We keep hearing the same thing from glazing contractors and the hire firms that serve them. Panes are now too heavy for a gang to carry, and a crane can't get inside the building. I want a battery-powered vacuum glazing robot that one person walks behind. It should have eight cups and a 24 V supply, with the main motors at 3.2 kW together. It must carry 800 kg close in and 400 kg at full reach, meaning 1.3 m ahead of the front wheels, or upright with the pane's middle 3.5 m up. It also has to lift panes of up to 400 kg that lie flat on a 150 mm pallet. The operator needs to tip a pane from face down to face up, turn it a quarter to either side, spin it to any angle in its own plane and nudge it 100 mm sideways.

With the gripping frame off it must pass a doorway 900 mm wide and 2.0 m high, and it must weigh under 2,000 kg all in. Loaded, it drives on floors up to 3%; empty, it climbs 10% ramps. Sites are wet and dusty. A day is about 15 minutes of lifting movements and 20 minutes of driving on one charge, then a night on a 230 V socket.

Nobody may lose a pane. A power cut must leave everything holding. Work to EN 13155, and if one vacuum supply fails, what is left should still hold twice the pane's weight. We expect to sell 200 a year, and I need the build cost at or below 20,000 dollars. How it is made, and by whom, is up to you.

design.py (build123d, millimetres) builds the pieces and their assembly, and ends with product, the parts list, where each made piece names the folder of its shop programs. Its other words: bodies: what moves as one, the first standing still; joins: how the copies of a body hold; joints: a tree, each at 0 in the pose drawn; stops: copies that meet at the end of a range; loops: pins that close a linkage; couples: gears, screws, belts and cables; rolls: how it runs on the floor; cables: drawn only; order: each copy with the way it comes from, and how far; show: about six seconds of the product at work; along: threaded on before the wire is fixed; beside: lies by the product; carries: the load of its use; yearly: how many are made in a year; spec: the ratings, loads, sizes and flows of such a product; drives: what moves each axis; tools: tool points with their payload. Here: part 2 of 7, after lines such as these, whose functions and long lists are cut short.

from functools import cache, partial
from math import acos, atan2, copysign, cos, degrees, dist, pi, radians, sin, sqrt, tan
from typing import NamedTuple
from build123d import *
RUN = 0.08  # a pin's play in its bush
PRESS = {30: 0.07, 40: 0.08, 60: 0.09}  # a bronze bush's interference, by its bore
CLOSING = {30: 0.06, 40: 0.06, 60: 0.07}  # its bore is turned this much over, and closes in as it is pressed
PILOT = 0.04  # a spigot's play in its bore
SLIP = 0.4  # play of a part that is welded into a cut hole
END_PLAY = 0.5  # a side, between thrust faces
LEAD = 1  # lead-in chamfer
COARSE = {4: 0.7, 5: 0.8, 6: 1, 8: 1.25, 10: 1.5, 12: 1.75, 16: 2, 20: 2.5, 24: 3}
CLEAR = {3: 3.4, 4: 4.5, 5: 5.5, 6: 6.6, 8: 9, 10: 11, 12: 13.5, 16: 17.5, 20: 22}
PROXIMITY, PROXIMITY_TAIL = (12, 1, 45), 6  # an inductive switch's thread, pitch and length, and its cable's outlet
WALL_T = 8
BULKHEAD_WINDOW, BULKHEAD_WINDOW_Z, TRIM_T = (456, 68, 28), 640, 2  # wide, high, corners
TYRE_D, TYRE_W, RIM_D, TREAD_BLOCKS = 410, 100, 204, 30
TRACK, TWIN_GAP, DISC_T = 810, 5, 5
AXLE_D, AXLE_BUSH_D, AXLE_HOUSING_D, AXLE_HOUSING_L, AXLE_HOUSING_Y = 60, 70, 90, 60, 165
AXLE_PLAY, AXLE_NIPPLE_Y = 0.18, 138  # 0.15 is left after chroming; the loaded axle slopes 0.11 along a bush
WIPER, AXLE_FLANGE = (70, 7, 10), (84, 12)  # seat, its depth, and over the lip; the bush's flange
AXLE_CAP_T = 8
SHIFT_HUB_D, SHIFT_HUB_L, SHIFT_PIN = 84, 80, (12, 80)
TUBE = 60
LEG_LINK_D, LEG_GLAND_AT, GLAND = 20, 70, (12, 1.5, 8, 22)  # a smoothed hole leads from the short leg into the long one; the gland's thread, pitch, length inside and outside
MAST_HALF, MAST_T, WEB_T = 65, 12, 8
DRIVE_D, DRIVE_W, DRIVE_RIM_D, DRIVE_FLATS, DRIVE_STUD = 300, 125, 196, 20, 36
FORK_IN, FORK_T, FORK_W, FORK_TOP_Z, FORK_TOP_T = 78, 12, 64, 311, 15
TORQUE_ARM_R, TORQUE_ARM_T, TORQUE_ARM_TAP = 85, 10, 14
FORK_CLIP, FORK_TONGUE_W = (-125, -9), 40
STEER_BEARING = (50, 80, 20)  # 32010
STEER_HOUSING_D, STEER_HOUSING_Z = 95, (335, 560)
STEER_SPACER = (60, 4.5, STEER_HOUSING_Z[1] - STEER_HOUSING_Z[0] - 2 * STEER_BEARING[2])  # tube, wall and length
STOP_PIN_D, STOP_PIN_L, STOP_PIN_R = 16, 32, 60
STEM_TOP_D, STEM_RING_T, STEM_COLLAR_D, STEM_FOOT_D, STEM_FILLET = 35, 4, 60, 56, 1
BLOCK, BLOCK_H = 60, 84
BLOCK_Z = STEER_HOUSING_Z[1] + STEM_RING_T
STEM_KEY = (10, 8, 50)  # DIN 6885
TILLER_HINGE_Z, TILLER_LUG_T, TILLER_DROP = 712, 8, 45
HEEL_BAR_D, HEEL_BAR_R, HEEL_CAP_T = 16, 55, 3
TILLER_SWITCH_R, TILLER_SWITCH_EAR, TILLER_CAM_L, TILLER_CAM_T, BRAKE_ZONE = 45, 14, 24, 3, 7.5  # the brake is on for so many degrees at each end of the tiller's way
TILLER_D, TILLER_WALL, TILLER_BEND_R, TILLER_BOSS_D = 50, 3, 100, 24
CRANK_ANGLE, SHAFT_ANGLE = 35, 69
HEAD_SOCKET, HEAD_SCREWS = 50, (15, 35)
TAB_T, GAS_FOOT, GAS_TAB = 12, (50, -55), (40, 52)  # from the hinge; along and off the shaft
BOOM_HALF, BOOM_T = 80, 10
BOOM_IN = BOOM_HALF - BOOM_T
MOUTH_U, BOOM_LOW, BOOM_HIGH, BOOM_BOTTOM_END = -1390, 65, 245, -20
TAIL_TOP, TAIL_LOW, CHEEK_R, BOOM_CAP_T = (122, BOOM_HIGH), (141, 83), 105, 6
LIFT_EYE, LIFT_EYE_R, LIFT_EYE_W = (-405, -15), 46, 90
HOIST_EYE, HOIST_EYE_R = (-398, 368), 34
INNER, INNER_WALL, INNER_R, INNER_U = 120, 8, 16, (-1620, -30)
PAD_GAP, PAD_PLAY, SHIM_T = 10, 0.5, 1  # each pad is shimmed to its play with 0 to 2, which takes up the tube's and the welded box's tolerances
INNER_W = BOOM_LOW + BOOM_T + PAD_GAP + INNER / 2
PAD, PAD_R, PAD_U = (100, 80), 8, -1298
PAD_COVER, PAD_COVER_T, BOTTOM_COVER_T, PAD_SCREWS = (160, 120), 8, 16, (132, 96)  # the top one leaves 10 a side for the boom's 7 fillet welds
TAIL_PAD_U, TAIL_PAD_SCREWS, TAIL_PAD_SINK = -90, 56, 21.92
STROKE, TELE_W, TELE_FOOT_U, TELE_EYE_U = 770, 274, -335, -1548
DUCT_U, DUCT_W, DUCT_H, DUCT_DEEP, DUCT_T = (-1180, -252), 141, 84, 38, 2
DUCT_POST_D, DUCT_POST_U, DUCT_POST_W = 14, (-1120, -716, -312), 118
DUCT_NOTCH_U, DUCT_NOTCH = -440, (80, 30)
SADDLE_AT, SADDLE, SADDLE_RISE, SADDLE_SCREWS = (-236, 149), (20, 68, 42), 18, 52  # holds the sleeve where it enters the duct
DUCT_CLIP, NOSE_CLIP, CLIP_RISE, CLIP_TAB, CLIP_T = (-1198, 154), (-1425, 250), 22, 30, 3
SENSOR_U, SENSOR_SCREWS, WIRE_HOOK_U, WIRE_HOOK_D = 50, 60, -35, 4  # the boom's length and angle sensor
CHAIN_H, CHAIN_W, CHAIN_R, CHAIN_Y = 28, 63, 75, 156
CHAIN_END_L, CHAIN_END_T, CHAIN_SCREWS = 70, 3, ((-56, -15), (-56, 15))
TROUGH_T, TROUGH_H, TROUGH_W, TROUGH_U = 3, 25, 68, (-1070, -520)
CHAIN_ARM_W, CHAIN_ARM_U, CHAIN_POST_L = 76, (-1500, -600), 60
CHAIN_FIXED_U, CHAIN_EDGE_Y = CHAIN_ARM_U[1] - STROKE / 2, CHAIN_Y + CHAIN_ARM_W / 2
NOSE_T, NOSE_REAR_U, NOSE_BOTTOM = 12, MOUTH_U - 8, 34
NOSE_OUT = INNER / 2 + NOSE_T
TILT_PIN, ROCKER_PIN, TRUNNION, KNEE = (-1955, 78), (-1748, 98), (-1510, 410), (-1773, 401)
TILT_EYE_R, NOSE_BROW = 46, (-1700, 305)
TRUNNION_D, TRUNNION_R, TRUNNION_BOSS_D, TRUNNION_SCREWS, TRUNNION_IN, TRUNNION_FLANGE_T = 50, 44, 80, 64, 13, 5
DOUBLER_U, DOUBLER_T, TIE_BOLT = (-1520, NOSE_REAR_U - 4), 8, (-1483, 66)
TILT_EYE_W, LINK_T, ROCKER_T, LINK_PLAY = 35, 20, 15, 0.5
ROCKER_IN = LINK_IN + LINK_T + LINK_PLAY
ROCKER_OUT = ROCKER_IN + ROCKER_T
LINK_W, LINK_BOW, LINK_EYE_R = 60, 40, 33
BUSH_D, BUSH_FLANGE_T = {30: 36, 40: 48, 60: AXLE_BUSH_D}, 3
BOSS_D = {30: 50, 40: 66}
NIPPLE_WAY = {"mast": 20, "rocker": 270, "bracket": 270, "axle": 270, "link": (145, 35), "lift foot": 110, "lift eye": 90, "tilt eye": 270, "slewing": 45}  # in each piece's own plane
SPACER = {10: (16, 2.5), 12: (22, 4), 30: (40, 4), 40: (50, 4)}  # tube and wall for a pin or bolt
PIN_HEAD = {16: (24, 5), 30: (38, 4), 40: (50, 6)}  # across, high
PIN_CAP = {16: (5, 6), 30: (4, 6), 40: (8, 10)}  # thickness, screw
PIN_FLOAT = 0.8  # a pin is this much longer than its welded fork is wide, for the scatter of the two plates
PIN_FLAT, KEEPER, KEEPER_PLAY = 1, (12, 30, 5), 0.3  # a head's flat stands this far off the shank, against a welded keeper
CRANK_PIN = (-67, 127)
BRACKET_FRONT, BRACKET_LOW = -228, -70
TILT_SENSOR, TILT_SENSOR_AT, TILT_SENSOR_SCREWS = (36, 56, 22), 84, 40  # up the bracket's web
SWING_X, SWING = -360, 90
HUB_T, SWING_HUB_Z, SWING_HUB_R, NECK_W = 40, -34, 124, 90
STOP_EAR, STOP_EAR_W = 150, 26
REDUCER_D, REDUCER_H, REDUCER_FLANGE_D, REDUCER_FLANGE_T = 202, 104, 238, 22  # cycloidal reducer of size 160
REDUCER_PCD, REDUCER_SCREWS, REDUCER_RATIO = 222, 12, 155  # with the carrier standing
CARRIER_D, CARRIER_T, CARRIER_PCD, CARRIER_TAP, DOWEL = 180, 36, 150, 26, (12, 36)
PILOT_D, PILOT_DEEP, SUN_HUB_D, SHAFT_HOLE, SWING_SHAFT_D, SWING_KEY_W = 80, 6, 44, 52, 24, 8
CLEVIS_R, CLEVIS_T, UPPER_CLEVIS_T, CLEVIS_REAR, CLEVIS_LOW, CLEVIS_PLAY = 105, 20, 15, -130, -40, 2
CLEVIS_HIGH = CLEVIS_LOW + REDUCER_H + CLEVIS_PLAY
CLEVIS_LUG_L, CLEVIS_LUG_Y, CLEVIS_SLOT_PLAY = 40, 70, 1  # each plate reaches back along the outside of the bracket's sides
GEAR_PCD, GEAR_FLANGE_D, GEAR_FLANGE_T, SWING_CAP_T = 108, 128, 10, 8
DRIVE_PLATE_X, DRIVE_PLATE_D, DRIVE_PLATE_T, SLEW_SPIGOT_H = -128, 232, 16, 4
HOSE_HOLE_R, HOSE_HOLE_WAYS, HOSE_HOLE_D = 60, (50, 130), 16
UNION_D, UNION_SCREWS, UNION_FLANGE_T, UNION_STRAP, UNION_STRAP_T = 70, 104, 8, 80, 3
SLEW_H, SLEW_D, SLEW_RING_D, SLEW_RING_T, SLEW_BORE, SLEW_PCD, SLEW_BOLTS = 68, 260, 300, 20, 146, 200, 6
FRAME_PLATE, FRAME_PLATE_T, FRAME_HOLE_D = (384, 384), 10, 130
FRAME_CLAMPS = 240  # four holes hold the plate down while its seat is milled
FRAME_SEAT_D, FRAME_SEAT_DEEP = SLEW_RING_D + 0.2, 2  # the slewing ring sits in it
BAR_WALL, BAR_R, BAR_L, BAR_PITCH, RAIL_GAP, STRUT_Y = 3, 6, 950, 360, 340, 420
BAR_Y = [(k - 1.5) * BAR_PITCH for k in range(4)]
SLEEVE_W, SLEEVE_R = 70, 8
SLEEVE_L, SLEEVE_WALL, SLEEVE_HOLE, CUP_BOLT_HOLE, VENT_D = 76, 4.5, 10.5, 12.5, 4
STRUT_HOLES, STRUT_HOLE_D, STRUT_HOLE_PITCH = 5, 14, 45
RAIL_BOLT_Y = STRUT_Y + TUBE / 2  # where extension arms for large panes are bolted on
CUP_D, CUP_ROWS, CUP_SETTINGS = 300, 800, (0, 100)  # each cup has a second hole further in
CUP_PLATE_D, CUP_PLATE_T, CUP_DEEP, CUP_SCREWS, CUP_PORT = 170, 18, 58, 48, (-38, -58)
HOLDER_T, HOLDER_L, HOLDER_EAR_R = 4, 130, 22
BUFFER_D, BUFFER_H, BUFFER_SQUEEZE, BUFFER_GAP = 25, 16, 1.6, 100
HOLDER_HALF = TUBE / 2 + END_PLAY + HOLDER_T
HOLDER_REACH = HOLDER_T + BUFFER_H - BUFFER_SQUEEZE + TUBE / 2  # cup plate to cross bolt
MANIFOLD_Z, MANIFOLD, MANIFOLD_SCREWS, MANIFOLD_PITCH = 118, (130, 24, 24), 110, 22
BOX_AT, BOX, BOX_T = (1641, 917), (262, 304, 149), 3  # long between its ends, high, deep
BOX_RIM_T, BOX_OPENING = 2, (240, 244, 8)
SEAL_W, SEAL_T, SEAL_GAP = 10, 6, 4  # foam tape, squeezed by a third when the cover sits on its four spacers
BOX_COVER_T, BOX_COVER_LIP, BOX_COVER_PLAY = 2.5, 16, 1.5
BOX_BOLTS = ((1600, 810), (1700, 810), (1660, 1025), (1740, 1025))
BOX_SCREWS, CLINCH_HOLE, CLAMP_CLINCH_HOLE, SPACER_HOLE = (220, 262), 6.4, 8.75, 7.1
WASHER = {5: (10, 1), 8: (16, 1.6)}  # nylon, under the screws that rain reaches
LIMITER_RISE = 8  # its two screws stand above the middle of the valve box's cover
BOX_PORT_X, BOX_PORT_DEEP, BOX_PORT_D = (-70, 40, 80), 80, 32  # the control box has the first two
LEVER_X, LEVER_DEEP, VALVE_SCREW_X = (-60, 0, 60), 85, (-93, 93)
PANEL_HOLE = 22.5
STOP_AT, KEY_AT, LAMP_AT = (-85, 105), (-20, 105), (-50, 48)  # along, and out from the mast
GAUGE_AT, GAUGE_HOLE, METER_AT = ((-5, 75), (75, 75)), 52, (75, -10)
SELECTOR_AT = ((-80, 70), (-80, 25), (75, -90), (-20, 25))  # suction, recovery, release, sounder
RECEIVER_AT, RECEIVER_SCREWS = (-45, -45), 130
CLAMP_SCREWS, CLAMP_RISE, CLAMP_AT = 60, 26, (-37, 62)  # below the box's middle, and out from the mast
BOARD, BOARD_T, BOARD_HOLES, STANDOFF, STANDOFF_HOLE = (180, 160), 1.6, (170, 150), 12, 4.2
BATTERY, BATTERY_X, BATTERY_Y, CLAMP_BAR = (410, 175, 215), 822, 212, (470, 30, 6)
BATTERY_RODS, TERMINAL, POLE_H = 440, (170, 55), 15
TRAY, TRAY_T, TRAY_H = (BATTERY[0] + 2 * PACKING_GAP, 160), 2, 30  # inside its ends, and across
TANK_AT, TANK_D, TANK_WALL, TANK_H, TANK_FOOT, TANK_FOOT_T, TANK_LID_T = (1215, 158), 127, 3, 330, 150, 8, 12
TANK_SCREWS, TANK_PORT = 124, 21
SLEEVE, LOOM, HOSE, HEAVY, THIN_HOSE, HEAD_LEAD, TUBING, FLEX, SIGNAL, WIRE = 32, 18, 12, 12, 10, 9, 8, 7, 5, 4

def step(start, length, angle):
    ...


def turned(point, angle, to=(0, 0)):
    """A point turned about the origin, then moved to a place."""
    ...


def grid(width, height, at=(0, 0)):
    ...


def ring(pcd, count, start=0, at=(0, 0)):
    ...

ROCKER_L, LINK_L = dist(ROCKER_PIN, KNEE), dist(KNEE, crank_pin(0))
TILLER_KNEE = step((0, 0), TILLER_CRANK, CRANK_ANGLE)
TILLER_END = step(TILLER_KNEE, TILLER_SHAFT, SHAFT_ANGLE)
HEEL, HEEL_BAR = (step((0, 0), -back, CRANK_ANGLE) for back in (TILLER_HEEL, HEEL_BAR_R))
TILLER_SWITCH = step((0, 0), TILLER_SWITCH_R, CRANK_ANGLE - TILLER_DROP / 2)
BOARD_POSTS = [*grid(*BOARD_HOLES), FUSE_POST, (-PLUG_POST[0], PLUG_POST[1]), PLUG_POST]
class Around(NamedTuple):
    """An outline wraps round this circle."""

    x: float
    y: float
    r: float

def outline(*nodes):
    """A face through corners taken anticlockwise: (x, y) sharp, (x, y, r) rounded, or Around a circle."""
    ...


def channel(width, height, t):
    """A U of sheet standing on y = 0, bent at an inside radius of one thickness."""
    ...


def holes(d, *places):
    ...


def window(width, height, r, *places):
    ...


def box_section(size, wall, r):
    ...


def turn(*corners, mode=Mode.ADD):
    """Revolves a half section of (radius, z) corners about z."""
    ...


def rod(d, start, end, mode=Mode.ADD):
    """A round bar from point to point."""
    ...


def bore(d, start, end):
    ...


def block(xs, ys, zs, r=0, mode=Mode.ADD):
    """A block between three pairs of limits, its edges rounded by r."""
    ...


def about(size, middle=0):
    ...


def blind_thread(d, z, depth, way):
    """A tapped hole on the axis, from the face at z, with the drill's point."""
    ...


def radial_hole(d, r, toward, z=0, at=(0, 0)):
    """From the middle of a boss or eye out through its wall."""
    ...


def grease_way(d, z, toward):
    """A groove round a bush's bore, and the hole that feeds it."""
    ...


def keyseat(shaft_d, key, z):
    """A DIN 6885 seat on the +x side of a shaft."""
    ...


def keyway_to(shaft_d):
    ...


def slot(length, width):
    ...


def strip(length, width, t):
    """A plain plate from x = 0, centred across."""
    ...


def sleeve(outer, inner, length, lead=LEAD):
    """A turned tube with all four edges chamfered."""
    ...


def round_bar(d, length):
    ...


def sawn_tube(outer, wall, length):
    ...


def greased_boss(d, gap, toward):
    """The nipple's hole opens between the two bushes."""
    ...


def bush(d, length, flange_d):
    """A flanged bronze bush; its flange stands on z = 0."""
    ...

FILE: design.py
def make_axle_cap():
    return sleeve(52, CLEAR[16], AXLE_CAP_T, 0.5)


# ---- Steering
def make_fork_top():
    """Its tongue holds the drive cable clear of the tyre."""
    out, tongue = FORK_IN + FORK_T + 4, FORK_TONGUE_W / 2
    half = [(FORK_W / 2 + 4, -out, 6), (FORK_W / 2 + 14, 0, 60), (FORK_W / 2 + 4, out, 6)]
    nose = [(-FORK_W / 2 - 4, out, 6), (-STOP_PIN_R - 10, tongue, 20), (FORK_CLIP[0] - 12, tongue, 8)]
    with BuildPart() as part:
        with BuildSketch():
            add(outline(*half, *nose, *[(x, -y, r) for x, y, r in reversed(nose)]))
            holes(STEM_FOOT_D + SLIP, (0, 0))
            holes(STOP_PIN_D + SLIP, (-STOP_PIN_R, 0))
            holes(6, FORK_CLIP)
        extrude(amount=FORK_TOP_T)
    return part.part


def make_steering_stop_pin():
    return round_bar(STOP_PIN_D, STOP_PIN_L)


def make_fork_leg():
    """Its slot locates the drive wheel's axle; the screw above it takes the torque, 3 kN from the brake."""
    w, flat, top = FORK_W / 2, (DRIVE_FLATS + SLIP) / 2, FORK_TOP_Z - DRIVE_D / 2
    with BuildPart() as part:
        with BuildSketch():
            add(outline((-w, -30, 14), (-flat, -30), (-flat, 0), (flat, 0), (flat, -30), (w, -30, 14), (w, top), (-w, top)))
            with Locations((0, 0)):
                add(outline((-flat, -1), (flat, -1), (flat, 12, 4), (-flat, 12, 4)), mode=Mode.SUBTRACT)
            holes(CLEAR[12], (0, TORQUE_ARM_R))
        extrude(amount=FORK_T)
    return part.part


STEM_KEY_Z = BLOCK_Z + BLOCK_H / 2 - FORK_TOP_Z


def make_steering_stem():
    """Welded above and below the fork's top; the brake bends it to 91 N/mm2 under the lower bearing."""
    r, top_r, collar, foot = STEER_BEARING[0] / 2, STEM_TOP_D / 2 - 0.02, STEM_COLLAR_D / 2, STEM_FOOT_D / 2
    seat, neck, end = (z - FORK_TOP_Z for z in (STEER_HOUSING_Z[0], STEER_HOUSING_Z[1] - 1, BLOCK_Z + BLOCK_H - 2))
    with BuildPart() as part:
        turn((0, 0), (foot - 5, 0), (foot, 5), (foot, FORK_TOP_T), (collar, FORK_TOP_T), (collar, seat), (r, seat, STEM_FILLET), (r, neck - LEAD), (r - LEAD, neck), (top_r, neck), (top_r, end - LEAD), (top_r - LEAD, end), (0, end))
        blind_thread(10, end, 20, -1)
        keyseat(STEM_TOP_D, STEM_KEY, STEM_KEY_Z)
    return part.part


def make_steering_spacer():
    """Its ground length sets the bearings, so that the stem's screw can be drawn tight."""
    return sawn_tube(*STEER_SPACER)


def make_stem_ring():
    return sleeve(STEM_COLLAR_D, STEM_TOP_D + 0.5, STEM_RING_T, 0.5)


def make_tiller_block():
    with BuildPart() as part:
        with BuildSketch():
            Rectangle(BLOCK, BLOCK)
            holes(STEM_TOP_D, (0, 0))
            Rectangle(keyway_to(STEM_TOP_D), STEM_KEY[0], align=(Align.MIN, Align.CENTER), mode=Mode.SUBTRACT)
        extrude(amount=BLOCK_H)
    return part.part


def tiller_lug(with_switch):
    """The heel's bar swings between its two horns."""
    w, low, r = BLOCK / 2 - 6, BLOCK_Z + 30 - TILLER_HINGE_Z, HEEL_BAR_D / 2
    upper = lambda out, off: turned((HEEL_BAR_R + out, -off), 180 + CRANK_ANGLE - TILLER_DROP)
    lower = lambda out, off: turned((HEEL_BAR_R + out, off), 180 + CRANK_ANGLE)
    shoulder = [(w, -w, 10), Around(*TILLER_SWITCH, TILLER_SWITCH_EAR)] if with_switch else [Around(0, 0, w)]
    with BuildPart() as part:
        with BuildSketch():
            add(outline((-w, low, 4), (w, low, 4), *shoulder, (*upper(r, r + 18), 10), (*upper(r, r), 2), (*upper(-r - 3, r), 4), (*lower(-r - 3, r), 4), (*lower(r, r), 2), (*lower(r, r + 18), 10), (-w, low + 40)))
            holes(16, (0, 0))
            if with_switch:
                holes(PROXIMITY[0], TILLER_SWITCH)
        extrude(amount=TILLER_LUG_T)
    return part.part


def make_tiller_lug():
    return tiller_lug(with_switch=False)


def make_switch_lug():
    return tiller_lug(with_switch=True)


def make_tiller_cam():
    """Stands 2 before the tiller's switch, except in the brake zones."""
    (near, far), spread = about(TILLER_CAM_L, TILLER_SWITCH_R), tan(radians(TILLER_DROP / 2 - BRAKE_ZONE))
    with BuildPart() as part:
        with BuildSketch():
            add(outline(*[(x, side * x * spread, 2) for x, side in ((near, -1), (far, -1), (far, 1), (near, 1))]))
        extrude(amount=TILLER_CAM_T)
    return part.part


def make_heel_bar():
    return round_bar(HEEL_BAR_D, BLOCK + 2 * TILLER_LUG_T)


def make_heel_cap():
    return round_bar(TILLER_D - 2, HEEL_CAP_T)


def make_block_tab():
    with BuildPart() as part:
        with BuildSketch():
            add(outline((BLOCK / 2, GAS_FOOT[1] - 55), Around(*GAS_FOOT, 12), (BLOCK / 2, GAS_FOOT[1] - 10)))
            holes(6, GAS_FOOT)
        extrude(amount=TAB_T)
    return part.part


def make_tiller_arm():
    with BuildPart() as part:
        with BuildLine() as path:
            FilletPolyline(HEEL, TILLER_KNEE, TILLER_END, radius=TILLER_BEND_R)
        with BuildSketch(Plane((*HEEL, 0), z_dir=step((0, 0), 1, CRANK_ANGLE))):
            Circle(TILLER_D / 2)
            holes(TILLER_D - 2 * TILLER_WALL, (0, 0))
        sweep(path=path.wire())
        for d, at in [(TILLER_BOSS_D, (0, 0)), (HEEL_BAR_D, HEEL_BAR)] + [(CLEAR[6], step(TILLER_END, -back, SHAFT_ANGLE)) for back in HEAD_SCREWS]:
            bore(d, (*at, -TILLER_D), (*at, TILLER_D))
    return part.part


def make_tiller_boss():
    return sleeve(TILLER_BOSS_D - SLIP, 16, BLOCK - 2 * END_PLAY, 0.5)


def make_tiller_tab():
    along, off = GAS_TAB
    with BuildPart() as part:
        with BuildSketch():
            add(outline(Around(along, -off, 12), (along + 45, -TILLER_D / 2), (along - 8, -TILLER_D / 2)))
            holes(6, (along, -off))
        extrude(amount=TAB_T)
    return part.part


# ---- Pins
def pin(d, grip, kept=True):
    """A headed pin whose screwed cap seats on its end, clear of the fork. The flat on its head keeps it from turning, so that it runs only in its bushes."""
    r, (head, high), screw, length = (d - RUN) / 2, PIN_HEAD[d], PIN_CAP[d][1], grip + PIN_FLOAT
    with BuildPart() as part:
        turn((0, -length), (r - LEAD, -length), (r, LEAD - length), (r, 0), (head / 2, 0), (head / 2, high - LEAD), (head / 2 - LEAD, high), (0, high))
        blind_thread(screw, -length, 2 * screw + 2, 1)
        if kept:
            block((d / 2 + PIN_FLAT, head), about(head), (0, high), mode=Mode.SUBTRACT)
    return part.part


def make_pin_keeper():
    return strip(*KEEPER)


def make_boom_pin():
    return pin(40, 2 * BOOM_HALF)


def make_lift_foot_pin():
    return pin(40, 2 * MAST_HALF)


def make_tilt_pin():
    return pin(40, 2 * NOSE_OUT)


# Nothing swings on the pins of the hoist lug and the telescope's cylinder, so they need no keeper.
def make_lug_pin():
    return pin(30, 2 * BOOM_HALF, kept=False)


def make_nose_pin():
    return pin(30, 2 * NOSE_OUT, kept=False)


def make_rocker_pin():
    return pin(30, 2 * NOSE_OUT)


def make_link_pin():
    return pin(30, 2 * ROCKER_OUT)


def make_tiller_pin():
    return pin(16, BLOCK + 2 * TILLER_LUG_T, kept=False)


def pin_cap(d):
    r, (t, screw) = PIN_HEAD[d][0] / 2, PIN_CAP[d]
    hole, sink = CLEAR[screw] / 2, 1.12 * screw
    with BuildPart() as part:
        turn((hole, 0), (r, 0), (r, t - LEAD), (r - LEAD, t), (sink, t), (hole, t - sink + hole))
    return part.part


def make_large_cap():
    return pin_cap(40)


def make_small_cap():
    return pin_cap(30)


def make_tiller_cap():
    return pin_cap(16)


def make_trunnion_pin():
    """Grease goes through it to the floor of the cylinder's bushed socket."""
    r, flange, length, top = (TRUNNION_D - RUN) / 2, TRUNNION_BOSS_D / 2 - 1, 2 * NOSE_T + TRUNNION_IN, TRUNNION_FLANGE_T
    with BuildPart() as part:
        turn((0, -length), (r - 0.5, -length), (r, 0.5 - length), (r, 0), (flange, 0), (flange, top - LEAD), (flange - LEAD, top), (0, top))
        bore(6 - COARSE[6], (0, 0, -length), (0, 0, top))
        bore(6, (0, 0, top - 10), (0, 0, top))
        for x, y in ring(TRUNNION_SCREWS, 2, 90):
            bore(CLEAR[6], (x, y, 0), (x, y, top))
    return part.part


def make_pivot_bush():
    return bush(40, 36, 60)


def make_rocker_bush():
    return bush(30, 25, 46)


def make_link_bush():
    with BuildPart() as part:
        add(sleeve(BUSH_D[30] + PRESS[30], 30 + CLOSING[30], LINK_T, 0.5))
        grease_way(30, LINK_T / 2, 0)
    return part.part


def make_eye_spacer():
    return sawn_tube(*SPACER[40], BOOM_IN - LIFT_EYE_W / 2 - 0.5)


def make_hoist_spacer():
    return sawn_tube(*SPACER[30], 2 * BOOM_IN)


def make_link_spacer():
    return sawn_tube(*SPACER[30], TILT_EYE_W)


def make_nose_spacer():
    return sawn_tube(*SPACER[12], INNER)


# ---- Outer boom
def pad_seat(at):
    """The window that a wear pad sits in, and the tapped holes for its cover."""
    window(PAD[0] + SLIP, PAD[1] + SLIP, PAD_R, at)
    holes(8, *grid(*PAD_SCREWS, at))


def make_boom_side():
    with BuildPart() as part:
        with BuildSketch():
            add(outline((MOUTH_U, BOOM_LOW), (LIFT_EYE[0] - 112, BOOM_LOW, 20), Around(*LIFT_EYE, LIFT_EYE_R), (LIFT_EYE[0] + 105, 42, 40), (-CHEEK_R - 22, 34, 20), Around(0, 0, CHEEK_R), TAIL_LOW, TAIL_TOP,
                        (TELE_FOOT_U + 75, BOOM_HIGH, 15), Around(*HOIST_EYE, HOIST_EYE_R), (HOIST_EYE[0] - 62, 330, 40), (HOIST_EYE[0] - 105, BOOM_HIGH, 15), (MOUTH_U, BOOM_HIGH)))
            holes(40, (0, 0), LIFT_EYE)
            holes(30, HOIST_EYE, (TELE_FOOT_U, TELE_W))
            holes(6, (DUCT_CLIP[0], DUCT_CLIP[1] + CLIP_TAB), *[(SADDLE_AT[0], w) for w in about(SADDLE_SCREWS, SADDLE_AT[1])])
            pad_seat((PAD_U, INNER_W))
        extrude(amount=BOOM_T)
    return part.part


def boom_flange(end, *screws):
    with BuildPart() as part:
        with BuildSketch():
            add(outline((MOUTH_U, -BOOM_IN), (end, -BOOM_IN), (end, BOOM_IN), (MOUTH_U, BOOM_IN)))
            pad_seat((PAD_U, 0))
            for u in screws:
                holes(CLEAR[6], (u, 0))
        extrude(amount=BOOM_T)
    return part.part


def make_boom_top():
    return boom_flange(TAIL_TOP[0] - BOOM_CAP_T + 2, *about(SENSOR_SCREWS, SENSOR_U))


def make_boom_bottom():
    return boom_flange(BOOM_BOTTOM_END)


def make_boom_cap():
    return strip(dist(TAIL_TOP, TAIL_LOW), 2 * BOOM_IN, BOOM_CAP_T)


def pad_cover(t):
    with BuildPart() as part:
        with BuildSketch():
            RectangleRounded(*PAD_COVER, 6)
            holes(CLEAR[8], *grid(*PAD_SCREWS))
        extrude(amount=t)
    return part.part


def make_pad_cover():
    return pad_cover(PAD_COVER_T)


def make_bottom_pad_cover():
    """It carries the extended boom, 34 kN."""
    return pad_cover(BOTTOM_COVER_T)


TAIL_PAD_T = PAD_GAP - PAD_PLAY - SHIM_T
MOUTH_PAD_T = TAIL_PAD_T + BOOM_T


def make_mouth_pad():
    with BuildPart() as part:
        with BuildSketch():
            RectangleRounded(*PAD, PAD_R)
        extrude(amount=MOUTH_PAD_T)
    return part.part


def make_pad_shim():
    with BuildPart() as part:
        with BuildSketch():
            RectangleRounded(*PAD, PAD_R)
            holes(CLEAR[8], *[(x, 0) for x in about(TAIL_PAD_SCREWS)])
        extrude(amount=SHIM_T)
    return part.part


def make_tail_pad():
    with BuildPart() as part:
        with BuildSketch():
            RectangleRounded(*PAD, PAD_R)
        extrude(amount=TAIL_PAD_T)
        with Locations(*[(x, 0, TAIL_PAD_T) for x in about(TAIL_PAD_SCREWS)]):
            CounterSinkHole(CLEAR[8] / 2, TAIL_PAD_SINK / 2, counter_sink_angle=90)  # the heads lie 2 below the running face
    return part.part


def make_duct_post():
    r, length = DUCT_POST_D / 2, DUCT_DEEP - DUCT_T
    with BuildPart() as part:
        turn((0, 0), (r - 0.5, 0), (r, 0.5), (r, length - 0.5), (r - 0.5, length), (0, length))
        blind_thread(6, length, 12, -1)
    return part.part


def duct(side):
    """Lies on its face; the left one lets the hoses out through its upper flange."""
    with BuildPart() as part:
        extrude(Plane.YZ.offset(DUCT_U[0]) * channel(DUCT_H, DUCT_DEEP, DUCT_T), DUCT_U[1] - DUCT_U[0], dir=(1, 0, 0))
        for u in DUCT_POST_U:
            bore(CLEAR[6], (u, side * (DUCT_POST_W - DUCT_W), 0), (u, side * (DUCT_POST_W - DUCT_W), DUCT_T))
        if side < 0:
            block(about(DUCT_NOTCH[0], DUCT_NOTCH_U), (-DUCT_H, 0), (DUCT_DEEP - DUCT_NOTCH[1], DUCT_DEEP), mode=Mode.SUBTRACT)
    return part.part


def make_left_duct():
    return duct(-1)


def make_right_duct():
    return duct(1)


def chain_trough(width, span, chain_end, middle):
    """Open upward, with the holes for one end of the energy chain."""
    with BuildPart() as part:
        extrude(Plane.YZ.offset(span[0]) * channel(width, TROUGH_H, TROUGH_T), span[1] - span[0], dir=(1, 0, 0))
        for x, y in CHAIN_SCREWS:
            bore(CLINCH_HOLE, (chain_end + x, middle + y, 0), (chain_end + x, middle + y, TROUGH_T))
    return part.part


TROUGH_Y = (BOOM_HALF + CHAIN_EDGE_Y) / 2


def make_chain_trough():
    return chain_trough(CHAIN_EDGE_Y - BOOM_HALF, TROUGH_U, CHAIN_FIXED_U, CHAIN_Y - TROUGH_Y)


def make_chain_arm():
    """Reaches back from the nose to the chain's moving end; hoses and cables are tied into it."""
    return chain_trough(CHAIN_ARM_W, CHAIN_ARM_U, CHAIN_ARM_U[1], 0)


CHAIN_POST_Y = (NOSE_OUT + DOUBLER_T, CHAIN_EDGE_Y - CHAIN_ARM_W)


def make_chain_post():
    return strip(CHAIN_POST_L, CHAIN_POST_Y[1] - CHAIN_POST_Y[0], NOSE_T)


# ---- Inner boom and tilt linkage
def make_inner_boom():
    with BuildPart() as part:
        with BuildSketch(Plane.YZ.offset(INNER_U[0])):
            box_section(INNER, INNER_WALL, INNER_R)
        extrude(amount=INNER_U[1] - INNER_U[0])
        for u in about(TAIL_PAD_SCREWS, TAIL_PAD_U):
            bore(8, (u, -INNER, 0), (u, INNER, 0))
            bore(8, (u, 0, -INNER), (u, 0, INNER))
        bore(WIRE_HOOK_D, (WIRE_HOOK_U, 0, 0), (WIRE_HOOK_U, 0, INNER))
    return part.part

def make_inner_boom_cap():
    with BuildPart() as part:
        with BuildSketch():
            RectangleRounded(INNER - 8, INNER - 8, INNER_R - 4)
        extrude(amount=BOOM_CAP_T)
    return part.part


def make_nose_plate():
    with BuildPart() as part:
        with BuildSketch():
            add(outline(Around(*TILT_PIN, TILT_EYE_R), (NOSE_REAR_U, NOSE_BOTTOM, 6), (NOSE_REAR_U, BOOM_HIGH, 6), (TRUNNION[0] + 52, TELE_W - 4, 20), Around(*TRUNNION, TRUNNION_R), (TRUNNION[0] - 110, 318, 30), (*NOSE_BROW, 30)))
            holes(40, TILT_PIN)
            holes(TRUNNION_D, TRUNNION)
            holes(30, ROCKER_PIN, (TELE_EYE_U, TELE_W))
            holes(CLEAR[12], TIE_BOLT)
        extrude(amount=NOSE_T)
    return part.part


def make_trunnion_boss():
    with BuildPart() as part:
        with BuildSketch():
            Circle(TRUNNION_BOSS_D / 2)
            holes(TRUNNION_D, (0, 0))
            holes(6, *ring(TRUNNION_SCREWS, 2, 90))
        extrude(amount=NOSE_T)
    return part.part


def make_nose_doubler():
    with BuildPart() as part:
        with BuildSketch():
            add(outline((DOUBLER_U[0], NOSE_BOTTOM + 8, 6), (DOUBLER_U[1], NOSE_BOTTOM + 8, 6), (DOUBLER_U[1], BOOM_HIGH - 8, 6), (DOUBLER_U[0], BOOM_HIGH - 8, 6)))
            holes(CLEAR[12], TIE_BOLT)
            holes(6, (NOSE_CLIP[0], NOSE_CLIP[1] - CLIP_TAB))
        extrude(amount=DOUBLER_T)
    return part.part


def make_rocker_plate():
    with BuildPart() as part:
        with BuildSketch():
            add(outline(Around(0, 0, BOSS_D[30] / 2 + 15), Around(ROCKER_L, 0, LINK_EYE_R - 2)))
            holes(BOSS_D[30] + SLIP, (0, 0))
            holes(30, (ROCKER_L, 0))
        extrude(amount=ROCKER_T)
    return part.part


def make_rocker_boss():
    return greased_boss(30, INNER, NIPPLE_WAY["rocker"])


LINK_EYES = ((0, 0), (LINK_L, 0))


def make_curved_link():
    """Bowed away from the tilt boss, which it passes when the cups face down. Each nipple sits between its eye's flank and tip, where the pull strains it least."""
    with BuildPart() as part:
        with BuildSketch():
            SlotArc(Edge.make_three_point_arc((0, 0), (LINK_L / 2, LINK_BOW), (LINK_L, 0)), LINK_W)
            with Locations(*LINK_EYES):
                Circle(LINK_EYE_R)
            holes(BUSH_D[30], *LINK_EYES)
        extrude(amount=LINK_T)
        for at, toward in zip(LINK_EYES, NIPPLE_WAY["link"]):
            radial_hole(6, LINK_EYE_R, toward, LINK_T / 2, at)
    return part.part


# ---- Head
def make_bracket_side():
    top = CLEVIS_HIGH + UPPER_CLEVIS_T
    with BuildPart() as part:
        with BuildSketch():
            add(outline((BRACKET_FRONT, CLEVIS_LOW - CLEVIS_T - 6, 8), (CLEVIS_REAR, BRACKET_LOW, 60), Around(0, -18, 62), Around(*CRANK_PIN, LINK_EYE_R + 2), (CLEVIS_REAR + 20, top + 6, 30), (BRACKET_FRONT, top + 6, 8)))
            holes(BOSS_D[40] + SLIP, (0, 0))
            holes(30, CRANK_PIN)
        extrude(amount=ROCKER_T)
    return part.part


def make_bracket_boss():
    return greased_boss(40, INNER, NIPPLE_WAY["bracket"])


def make_bracket_web():
    with BuildPart() as part:
        with BuildSketch():
            Rectangle(CLEVIS_HIGH - CLEVIS_LOW, 2 * ROCKER_IN, align=(Align.MIN, Align.CENTER))
            holes(5, *[(TILT_SENSOR_AT, y) for y in about(TILT_SENSOR_SCREWS)])
        extrude(amount=WEB_T)
    return part.part


GEAR_HOLES, CARRIER_HOLES = ring(GEAR_PCD, 4), ring(CARRIER_PCD, 12, 15)
DOWEL_HOLES, CARRIER_SCREW_HOLES = CARRIER_HOLES[::6], [at for k, at in enumerate(CARRIER_HOLES) if k % 6]


def clevis_outline():
    """The bracket's sides stand in two slots and are welded all round; the outer fillets have a leg of 5, to pass under the hub's ears."""
    front, rear = BRACKET_FRONT - SWING_X, CLEVIS_REAR - SWING_X
    tip, slot = front + CLEVIS_LUG_L, ROCKER_OUT + CLEVIS_SLOT_PLAY
    half = [(tip, -CLEVIS_LUG_Y, 6), (tip, -slot), (front, -slot), (front, -ROCKER_IN), (rear, -ROCKER_IN)]
    return outline(Around(0, 0, CLEVIS_R), *half, *[(p[0], -p[1], *p[2:]) for p in reversed(half)])


def make_clevis_plate():
    """The reducer's carrier is screwed and dowelled to this plate alone, so that the fork cannot pinch its bearings."""
    with BuildPart() as part:
        with BuildSketch():
            add(clevis_outline())
            holes(PILOT_D, (0, 0))
            holes(8, *GEAR_HOLES)
            holes(CLEAR[12], *CARRIER_SCREW_HOLES)
            holes(DOWEL[0], *DOWEL_HOLES)
        extrude(amount=CLEVIS_T)
    return part.part


def make_upper_clevis_plate():
    """Bored in line with the lower one once both are welded in."""
    with BuildPart() as part:
        with BuildSketch():
            add(clevis_outline())
            holes(PILOT_D, (0, 0))
            holes(8, *GEAR_HOLES)
        extrude(amount=UPPER_CLEVIS_T)
    return part.part


def make_swing_cap():
    """Its spigot steadies the top of the reducer's carrier, and is free to slide there."""
    r, spigot, length = GEAR_FLANGE_D / 2, (PILOT_D - PILOT) / 2, UPPER_CLEVIS_T + CLEVIS_PLAY + PILOT_DEEP
    with BuildPart() as part:
        turn((0, -length), (spigot - LEAD, -length), (spigot, LEAD - length), (spigot, 0), (r, 0), (r, SWING_CAP_T - 2), (r - 2, SWING_CAP_T), (0, SWING_CAP_T))
        for x, y in GEAR_HOLES:
            bore(CLEAR[8], (x, y, 0), (x, y, SWING_CAP_T))
    return part.part


HUB_BORE, REDUCER_HOLES = REDUCER_D + 2 * PILOT, ring(REDUCER_PCD, REDUCER_SCREWS, 15)


def make_swing_hub():
    """Its ears meet the bracket's sides at each end of the swing, 2 degrees after the end switch."""
    ear = [(-ROCKER_OUT, STOP_EAR, 4), (-ROCKER_OUT - STOP_EAR_W, STOP_EAR, 10), (-ROCKER_OUT - 2 * STOP_EAR_W, 0)]
    with BuildPart() as part:
        with BuildSketch() as plan:
            Circle(SWING_HUB_R)
            Rectangle(-DRIVE_PLATE_X, NECK_W, align=(Align.MAX, Align.CENTER))
            add(outline(*ear, *[(x, -y, r) for x, y, r in reversed(ear[:2])]))
            fillet([v for v in plan.vertices() if abs(v.X + ROCKER_OUT) < 0.01 and abs(v.Y) < SWING_HUB_R], 6)
            holes(HUB_BORE, (0, 0))
            holes(10, *REDUCER_HOLES)
        extrude(amount=HUB_T)
    return part.part


SLEW_SPIGOT_D, UNION_HOLES = SLEW_BORE - 0.1, ring(UNION_SCREWS, 2, 90)


def make_drive_plate():
    """Faced after welding, round a spigot for the slewing drive's bore."""
    top = DRIVE_PLATE_T + SLEW_SPIGOT_H
    with BuildPart() as part:
        turn((0, 0), (DRIVE_PLATE_D / 2, 0), (DRIVE_PLATE_D / 2, DRIVE_PLATE_T), (SLEW_SPIGOT_D / 2, DRIVE_PLATE_T), (SLEW_SPIGOT_D / 2, top - LEAD), (SLEW_SPIGOT_D / 2 - LEAD, top), (0, top))
        with BuildSketch():
            for d, places in ((CLEAR[12], ring(SLEW_PCD, SLEW_BOLTS, 90)), (8, UNION_HOLES), (HOSE_HOLE_D, [step((0, 0), HOSE_HOLE_R, way) for way in HOSE_HOLE_WAYS])):
                with Locations(*places):
                    Circle(d / 2)
        extrude(amount=top, mode=Mode.SUBTRACT)
    return part.part


# ---- Cup frame
MANIFOLD_HOLES = grid(MANIFOLD_SCREWS, 2 * MANIFOLD_Z)


def make_frame_plate():
    """Lies on its front; the seat is milled after welding."""
    seat = FRAME_SEAT_D / 2
    with BuildPart() as part:
        with BuildSketch():
            RectangleRounded(*FRAME_PLATE, 8)
            holes(FRAME_HOLE_D, (0, 0))
            holes(CLEAR[12], *ring(SLEW_PCD, SLEW_BOLTS))
            holes(5, *MANIFOLD_HOLES)
            holes(6, (UNION_STRAP, 0))
            holes(CLEAR[8], *grid(FRAME_CLAMPS, FRAME_CLAMPS))
        extrude(amount=FRAME_PLATE_T)
        turn((0, FRAME_PLATE_T - FRAME_SEAT_DEEP), (seat, FRAME_PLATE_T - FRAME_SEAT_DEEP), (seat, FRAME_PLATE_T - 0.5), (seat + 0.5, FRAME_PLATE_T), (0, FRAME_PLATE_T), mode=Mode.SUBTRACT)
    return part.part


def frame_tube(start, end, across=(), along=(), size=(TUBE, BAR_WALL, BAR_R)):
    """Square tube along z, with (diameter, z) holes through it along y (across) and along x."""
    with BuildPart() as part:
        with BuildSketch(Plane.XY.offset(start)):
            box_section(*size)
        extrude(amount=end - start)
        for d, z in across:
            bore(d, (0, -SLEEVE_W, z), (0, SLEEVE_W, z))
        for d, z in along:
            bore(d, (-SLEEVE_W, 0, z), (SLEEVE_W, 0, z))
    return part.part


RAIL_END, POST_END, STUB_START = BAR_Y[-1] - SLEEVE_W / 2, (RAIL_GAP - TUBE) / 2, (RAIL_GAP + TUBE) / 2
CUP_HOLES = [(CUP_BOLT_HOLE, CUP_ROWS / 2 - back) for back in CUP_SETTINGS]
STRUT_HOLES_Z = [(k - (STRUT_HOLES - 1) / 2) * STRUT_HOLE_PITCH for k in range(STRUT_HOLES)]


def make_rail():
    return frame_tube(-RAIL_END, RAIL_END, along=[(SPACER[10][0] + SLIP, z) for z in about(2 * RAIL_BOLT_Y)])


def make_rail_spacer():
    """Welded through the rail, so that the bolt cannot crush it."""
    return sawn_tube(*SPACER[10], TUBE)


def make_frame_post():
    return frame_tube(-POST_END, POST_END, across=[(VENT_D, 0)])


def make_frame_strut():
    return frame_tube(-POST_END, POST_END, across=[(STRUT_HOLE_D, z) for z in STRUT_HOLES_Z])


def make_bar_stub():
    return frame_tube(STUB_START, BAR_L / 2, across=CUP_HOLES)


def make_bar_sleeve():
    return frame_tube(*about(SLEEVE_L), along=[(SLEEVE_HOLE, 0)], size=(SLEEVE_W, SLEEVE_WALL, SLEEVE_R))


def make_cross_bar():
    return frame_tube(*about(BAR_L), across=[(d, s * z) for d, z in CUP_HOLES for s in (-1, 1)], along=[(SLEEVE_HOLE, z) for z in about(RAIL_GAP)])


CUP_PLATE_HOLES = [(x, 0) for gap in (CUP_SCREWS, BUFFER_GAP) for x in about(gap)]


def make_cup_holder():
    """A U that straddles the bar; a squeezed rubber buffer each side of the bolt keeps the cup square and lets it settle on the pane."""
    with BuildPart() as part:
        extrude(Plane.YZ * channel(2 * HOLDER_HALF, HOLDER_REACH + HOLDER_EAR_R + 1, HOLDER_T), HOLDER_L / 2, both=True)
        with BuildSketch(Plane.XZ):
            add(outline((-HOLDER_L / 2, 0), (HOLDER_L / 2, 0), (HOLDER_L / 2, 24), Around(0, HOLDER_REACH, HOLDER_EAR_R), (-HOLDER_L / 2, 24)))
            holes(CUP_BOLT_HOLE, (0, HOLDER_REACH))
        extrude(amount=TUBE, both=True, mode=Mode.INTERSECT)
        for at in CUP_PLATE_HOLES:
            bore(CLEAR[8], (*at, 0), (*at, HOLDER_T))
    return part.part


# ---- Boxes on the mast: x along the machine, y up, z out from the mast; the right one is drawn upside down
# Back, top and floor are one fold; ends and rim are welded on all round and dressed, and the cover laps over them on a seal.
def box_shell(up, ports):
    length, height, depth = BOX
    with BuildPart() as part:
        extrude(Plane.YZ * channel(height, depth, BOX_T), length / 2, both=True)
        for x, z in BOX_BOLTS:
            bore(CLEAR[8], (x - BOX_AT[0], up * (z - BOX_AT[1]), 0), (x - BOX_AT[0], up * (z - BOX_AT[1]), BOX_T))
        for x in ports:
            bore(BOX_PORT_D, (x, 0, BOX_PORT_DEEP), (x, -up * height, BOX_PORT_DEEP))
    return part.part


def make_valve_box():
    with BuildPart() as part:
        add(box_shell(1, BOX_PORT_X))
        for d, xs in ((28, LEVER_X), (CLEAR[8], VALVE_SCREW_X)):
            for x in xs:
                bore(d, (x, 0, LEVER_DEEP), (x, BOX[1], LEVER_DEEP))
    return part.part


def make_control_box():
    with BuildPart() as part:
        add(box_shell(-1, BOX_PORT_X[:2]))
        for x, z in (STOP_AT, KEY_AT, LAMP_AT):
            bore(PANEL_HOLE, (x, 0, z), (x, -BOX[1], z))
        for x, y in BOARD_POSTS:
            bore(STANDOFF_HOLE, (x, y, 0), (x, y, BOX_T))
    return part.part


BOX_HALF, BOX_RIM = BOX[0] / 2 + BOX_T, (BOX[0] + BOX_T, BOX[1] - BOX_T)  # ends and rim cover half of each edge, which leaves a corner for the weld
BOX_COVER_OUT = BOX[2] + BOX_RIM_T + SEAL_GAP + BOX_COVER_T


def box_end(with_clamp):
    """Lies flat: x out from the mast, y up."""
    back, (low, high) = BOX_T / 2, about(BOX_RIM[1])
    with BuildPart() as part:
        with BuildSketch():
            add(outline((back, low, 1.5 * BOX_T), (BOX[2], low), (BOX[2], high), (back, high, 1.5 * BOX_T)))
            if with_clamp:
                holes(CLAMP_CLINCH_HOLE, *[(out, CLAMP_AT[0]) for out in about(CLAMP_SCREWS, CLAMP_AT[1])])
        extrude(amount=BOX_T)
    return part.part


def make_box_front():
    return box_end(with_clamp=False)


def make_box_rear():
    return box_end(with_clamp=True)


def make_box_rim():
    with BuildPart() as part:
        with BuildSketch():
            Rectangle(*BOX_RIM)
            window(*BOX_OPENING, (0, 0))
            holes(SPACER_HOLE, *grid(*BOX_SCREWS))
        extrude(amount=BOX_RIM_T)
    return part.part


def box_cover():
    """A tray that lies on its face: x along the machine, z toward the mast. Its open corners lie outside the seal and drain it."""
    length, height = (size + 2 * (BOX_COVER_PLAY + BOX_COVER_T) for size in (2 * BOX_HALF, BOX[1]))
    corner = 2 * BOX_COVER_T + 1
    with BuildPart() as part:
        extrude(Plane.XZ * channel(length, BOX_COVER_LIP, BOX_COVER_T), height / 2 - corner, both=True)
        extrude(Plane.YZ * channel(height, BOX_COVER_LIP, BOX_COVER_T), length / 2 - corner, both=True)
        for x, y in grid(*BOX_SCREWS):
            bore(CLEAR[5], (x, y, 0), (x, y, BOX_COVER_T))
    return part.part


def make_valve_box_cover():
    with BuildPart() as part:
        add(box_cover())
        for x in about(BOX_SCREWS[0]):
            bore(CLEAR[5], (x, -LIMITER_RISE, 0), (x, -LIMITER_RISE, BOX_COVER_T))
    return part.part


def make_control_box_cover():
    with BuildPart() as part:
        add(box_cover())
        cuts = [(GAUGE_HOLE, at) for at in (*GAUGE_AT, METER_AT)] + [(PANEL_HOLE, at) for at in SELECTOR_AT]
        cuts += [(16, RECEIVER_AT)] + [(CLEAR[5], (x, RECEIVER_AT[1])) for x in about(RECEIVER_SCREWS, RECEIVER_AT[0])]
        for d, at in cuts:
            bore(d, (*at, 0), (*at, BOX_COVER_T))
    return part.part


# ---- Inside the tub
def make_battery_clamp():
    with BuildPart() as part:
        with BuildSketch():
            RectangleRounded(*CLAMP_BAR[:2], 5)
            holes(CLEAR[8], *[(x, 0) for x in about(BATTERY_RODS)])
        extrude(amount=CLAMP_BAR[2])
    return part.part


def make_battery_tray():
    """Its turned-up ends keep the battery off the rods."""
    with BuildPart() as part:
        extrude(Plane.XZ * channel(TRAY[0] + 2 * TRAY_T, TRAY_H, TRAY_T), TRAY[1] / 2, both=True)
    return part.part


def make_tank_shell():
    return sawn_tube(TANK_D, TANK_WALL, TANK_H)


def make_tank_foot():
    with BuildPart() as part:
        with BuildSketch():
            RectangleRounded(TANK_FOOT, TANK_FOOT, 10)
            holes(CLEAR[8], *grid(TANK_SCREWS, TANK_SCREWS))
        extrude(amount=TANK_FOOT_T)
    return part.part


def make_tank_lid():
    with BuildPart() as part:
        with BuildSketch():
            Circle(TANK_D / 2 + 4)
            holes(TANK_PORT, (0, 0))  # G1/2
        extrude(amount=TANK_LID_T)
    return part.part


def make_relay_board():
    with BuildPart() as part:
        with BuildSketch():
            Rectangle(*BOARD)
            holes(3.2, *BOARD_POSTS)
        extrude(amount=BOARD_T)
    return part.part


# ---- Standard parts
FLATS = {6: 10, 8: 13, 10: 16, 12: 18, 16: 24, 20: 30, 24: 36}


def hexagon(flats, start, end, mode=Mode.ADD):
    extrude(Plane.XY.offset(start) * outline(*ring(flats / cos(radians(30)), 6)), end - start, dir=(0, 0, 1), mode=mode)


@cache
def screw(kind, d, length):
    """ISO 4762 "cap", ISO 7380 "button", ISO 10642 "sunk" or ISO 4017 "hex"."""
    r = d / 2
    tip = [(0, -length), (r - 0.5, -length), (r, 0.5 - length)]
    with BuildPart() as part:
        if kind == "hex":
            turn(*tip, (r, 0), (0, 0))
            hexagon(FLATS[d], 0, {10: 6.4, 12: 7.5, 16: 10}[d])
        else:
            head = {"cap": {3: 5.5, 4: 7, 5: 8.5, 6: 10, 8: 13, 10: 16, 12: 18}, "button": {5: 9.5, 6: 10.5}, "sunk": {d: 2.24 * d}}[kind][d] / 2
            top = {"cap": d, "button": 0.55 * d, "sunk": 0}[kind]
            rim = {"cap": [(r, 0), (head, 0), (head, 0.9 * d), (head - 0.1 * d, d)], "button": [(r, 0), (head, 0), (head, 0.1 * d), (0.75 * head, 0.38 * d), (0.4 * d, top)], "sunk": [(r, r - head), (head, 0)]}[kind]
            turn(*tip, *rim, (0, top))
            hexagon(0.62 * d, top - 0.4 * d, top, Mode.SUBTRACT)
    return part.part


@cache
def lock_nut(d):
    """ISO 7040."""
    high, total = {6: (5.2, 7), 8: (6.8, 9.2), 10: (8.4, 11.4), 12: (10.8, 14.4), 16: (14.8, 19.6), 20: (18, 24), 24: (21.5, 28.7)}[d]
    with BuildPart() as part:
        hexagon(FLATS[d], 0, high)
        turn((0, high), (0.47 * FLATS[d], high), (0.4 * FLATS[d], total), (0, total))
        bore(d, (0, 0, 0), (0, 0, total))
    return part.part


def make_axle_washer():
    return sawn_tube(44, 9.5, 4)


def make_spring_pin():
    """ISO 8752, as it sits in its hole."""
    return sleeve(SHIFT_PIN[0], SHIFT_PIN[0] - 5, SHIFT_PIN[1])


def clinch_nut(d, hole, outer, high):
    with BuildPart() as part:
        turn((d / 2, -0.9), (hole / 2, -0.9), (hole / 2, 0), (outer / 2, 0), (outer / 2, high), (d / 2, high))
    return part.part


def make_clinch_nut():
    return clinch_nut(5, CLINCH_HOLE, 8.7, 2)


def make_clamp_nut():
    return clinch_nut(6, CLAMP_CLINCH_HOLE, 11, 4)


def make_carrier_dowel():
    """ISO 2338."""
    r, length = DOWEL[0] / 2, DOWEL[1]
    with BuildPart() as part:
        turn((0, 0), (r - 1.2, 0), (r, 1.2), (r, length - 1.2), (r - 1.2, length), (0, length))
    return part.part


def make_axle_wiper():
    r, (seat, deep, lip) = (AXLE_D - AXLE_PLAY) / 2, WIPER
    with BuildPart() as part:
        turn((r + 1, 0), (seat / 2, 0), (seat / 2, deep), (r + 3, deep), (r + 1, lip), (r, lip), (r + 1, deep))
    return part.part


def make_grease_nipple():
    """DIN 71412 A, M6."""
    with BuildPart() as part:
        turn((0, -5.5), (3, -5.5), (3, 0), (3, 3), (2.2, 4.5), (3.25, 7.5), (2, 10), (0, 10))
        hexagon(7, 0, 3)
    return part.part


def loop_clip(d, tab, rise):
    """Its screw on the axis, its loop toward +y."""
    with BuildPart() as part:
        block((-7.5, 7.5), (-8, tab), (0, CLIP_T))
        block((-7.5, 7.5), about(CLIP_T, tab), (0, rise))
        rod(d + 2 * CLIP_T, (-7.5, tab, rise), (7.5, tab, rise))
        bore(d, (-7.5, tab, rise), (7.5, tab, rise))
        bore(CLEAR[6], (0, 0, 0), (0, 0, CLIP_T))
    return part.part


def make_hose_clip():
    return loop_clip(28, CLIP_TAB, CLIP_RISE)


DRIVE_CABLE, CABLE_CLIP = 14, (18, 12)  # the clip's tab and rise


def make_cable_clip():
    return loop_clip(DRIVE_CABLE, *CABLE_CLIP)


def make_sleeve_saddle():
    """Open toward the boom's side."""
    along, across, high = SADDLE
    with BuildPart() as part:
        block(about(along), about(across), (0, high), 2)
        rod(SLEEVE, *[(x, 0, SADDLE_RISE) for x in about(along)], Mode.SUBTRACT)
        block(about(along), about(SLEEVE), (0, SADDLE_RISE), mode=Mode.SUBTRACT)
        for y in about(SADDLE_SCREWS):
            bore(CLEAR[6], (0, y, 0), (0, y, high))
    return part.part


def make_chain_end():
    """The chain leaves it toward +x."""
    with BuildPart() as part:
        block((-CHAIN_END_L, 0), about(CHAIN_W), (0, CHAIN_END_T))
        for y in about(CHAIN_W - CHAIN_END_T):
            block((-CHAIN_END_L / 2, 0), about(CHAIN_END_T, y), (0, CHAIN_H))
        for at in CHAIN_SCREWS:
            bore(CLEAR[5], (*at, 0), (*at, CHAIN_END_T))
    return part.part


def make_earth_terminal():
    return sawn_tube(13, 3.3, 2)


def threaded_rod(d, length):
    with BuildPart() as part:
        rod(d, (0, 0, 0), (0, 0, -length))
    return part.part


def parallel_key(key):
    with BuildPart() as part:
        extrude(Plane((0, 0, 0), (0, 0, 1), (1, 0, 0)) * slot(key[2] - 0.1, key[0] - 0.02), key[1], dir=(1, 0, 0))
    return part.part


def race_d(bearing):
    return bearing[0] + 0.4 * (bearing[1] - bearing[0])


def inner_ring(bearing):
    with BuildPart() as part:
        add(sleeve(race_d(bearing), bearing[0], bearing[2], 0.5))
        add(Pos(0, 0, bearing[2] / 4) * sawn_tube(race_d(bearing) + 8, 5, bearing[2] / 2))
    return part.part


def outer_ring(bearing):
    with BuildPart() as part:
        add(sleeve(bearing[1], race_d(bearing) + 0.1, bearing[2], 0.5))
        bore(race_d(bearing) + 8.04, (0, 0, bearing[2] / 4 - 0.02), (0, 0, 3 * bearing[2] / 4 + 0.02))
    return part.part


SHOULDER_THREAD = 11


def make_shoulder_screw():
    with BuildPart() as part:
        turn((0, -SHOULDER_THREAD), (3, -SHOULDER_THREAD), (3, 0), (3.97, 0), (3.97, 12), (6.5, 12), (6.5, 17), (0, 17))
        hexagon(4, 14, 17, Mode.SUBTRACT)
    return part.part


def make_standoff():
    return sawn_tube(STANDOFF_HOLE, 0.6, STANDOFF)


def make_cover_spacer():
    return sawn_tube(SPACER_HOLE, (SPACER_HOLE - 5) / 2, BOX_RIM_T + SEAL_GAP)


def sealing_washer(d):
    outer, t = WASHER[d]
    return sawn_tube(outer, (outer - d) / 2 - 0.05, t)


def make_box_seal():
    """Runs round outside the cover's screws, with its joint at the bottom; drawn at its free thickness."""
    length, height = (size - 2 for size in BOX_RIM)
    with BuildPart() as part:
        with BuildSketch():
            RectangleRounded(length, height, SEAL_W + 2)
            window(length - 2 * SEAL_W, height - 2 * SEAL_W, 2, (0, 0))
        extrude(amount=SEAL_T)
    return part.part


def grommet(wall, hole, inside):
    a, b = inside / 2, hole / 2
    with BuildPart() as part:
        turn((a, -3), (b + 2, -3), (b + 2, 0), (b, 0), (b, wall), (b + 2, wall), (b + 2, wall + 3), (a, wall + 3))
    return part.part


def make_cable_gland():
    d, _, inside, outside = GLAND
    a, b, cap = SIGNAL / 2, d / 2, 8.35
    with BuildPart() as part:
        hexagon(15, 0, 3.5)
        turn((a, -inside), (b, -inside), (b, 5.5), (cap, 5.5), (cap, outside - 5), (b, outside), (a, outside))
        bore(SIGNAL, (0, 0, 0), (0, 0, outside))
    return part.part


def make_edge_trim():
    """A rubber channel, as it lies round the bulkhead's window."""
    grown = lambda by: (BULKHEAD_WINDOW[0] + 2 * by, BULKHEAD_WINDOW[1] + 2 * by, BULKHEAD_WINDOW[2] + by)
    with BuildPart() as part:
        for z, t, lip in ((-TRIM_T, TRIM_T, 2), (0, WALL_T, 0), (WALL_T, TRIM_T, 2)):
            with BuildSketch(Plane.XY.offset(z)):
                RectangleRounded(*grown(lip))
                window(*grown(-TRIM_T), (0, 0))
            extrude(amount=t)
    return part.part


# ---- Wheels and feet
def tread(radius, rows, count, depth):
    """Cross grooves in rows of (from, to, phase)."""
    cuts = [Rot(0, 0, (k + phase) * 360 / count) * Solid.make_box(2 * depth, 9, b - a, Plane((radius - depth, -4.5, a))) for a, b, phase in rows for k in range(count)]
    add(cuts, mode=Mode.SUBTRACT)


def make_front_tyre():
    r, a, b = TYRE_D / 2, TWIN_GAP / 2, TWIN_GAP / 2 + TYRE_W
    with BuildPart() as part:
        turn((RIM_D / 2, a + 10), (r - 72, a, 40), (r - 30, a, 40), (r, a + 10, 14), (r, b - 10, 14), (r - 30, b, 40), (r - 72, b, 40), (RIM_D / 2, b - 10))
        tread(r, [(a, a + 42, 0), (b - 42, b, 0.5)], TREAD_BLOCKS, 8)
    return part.part
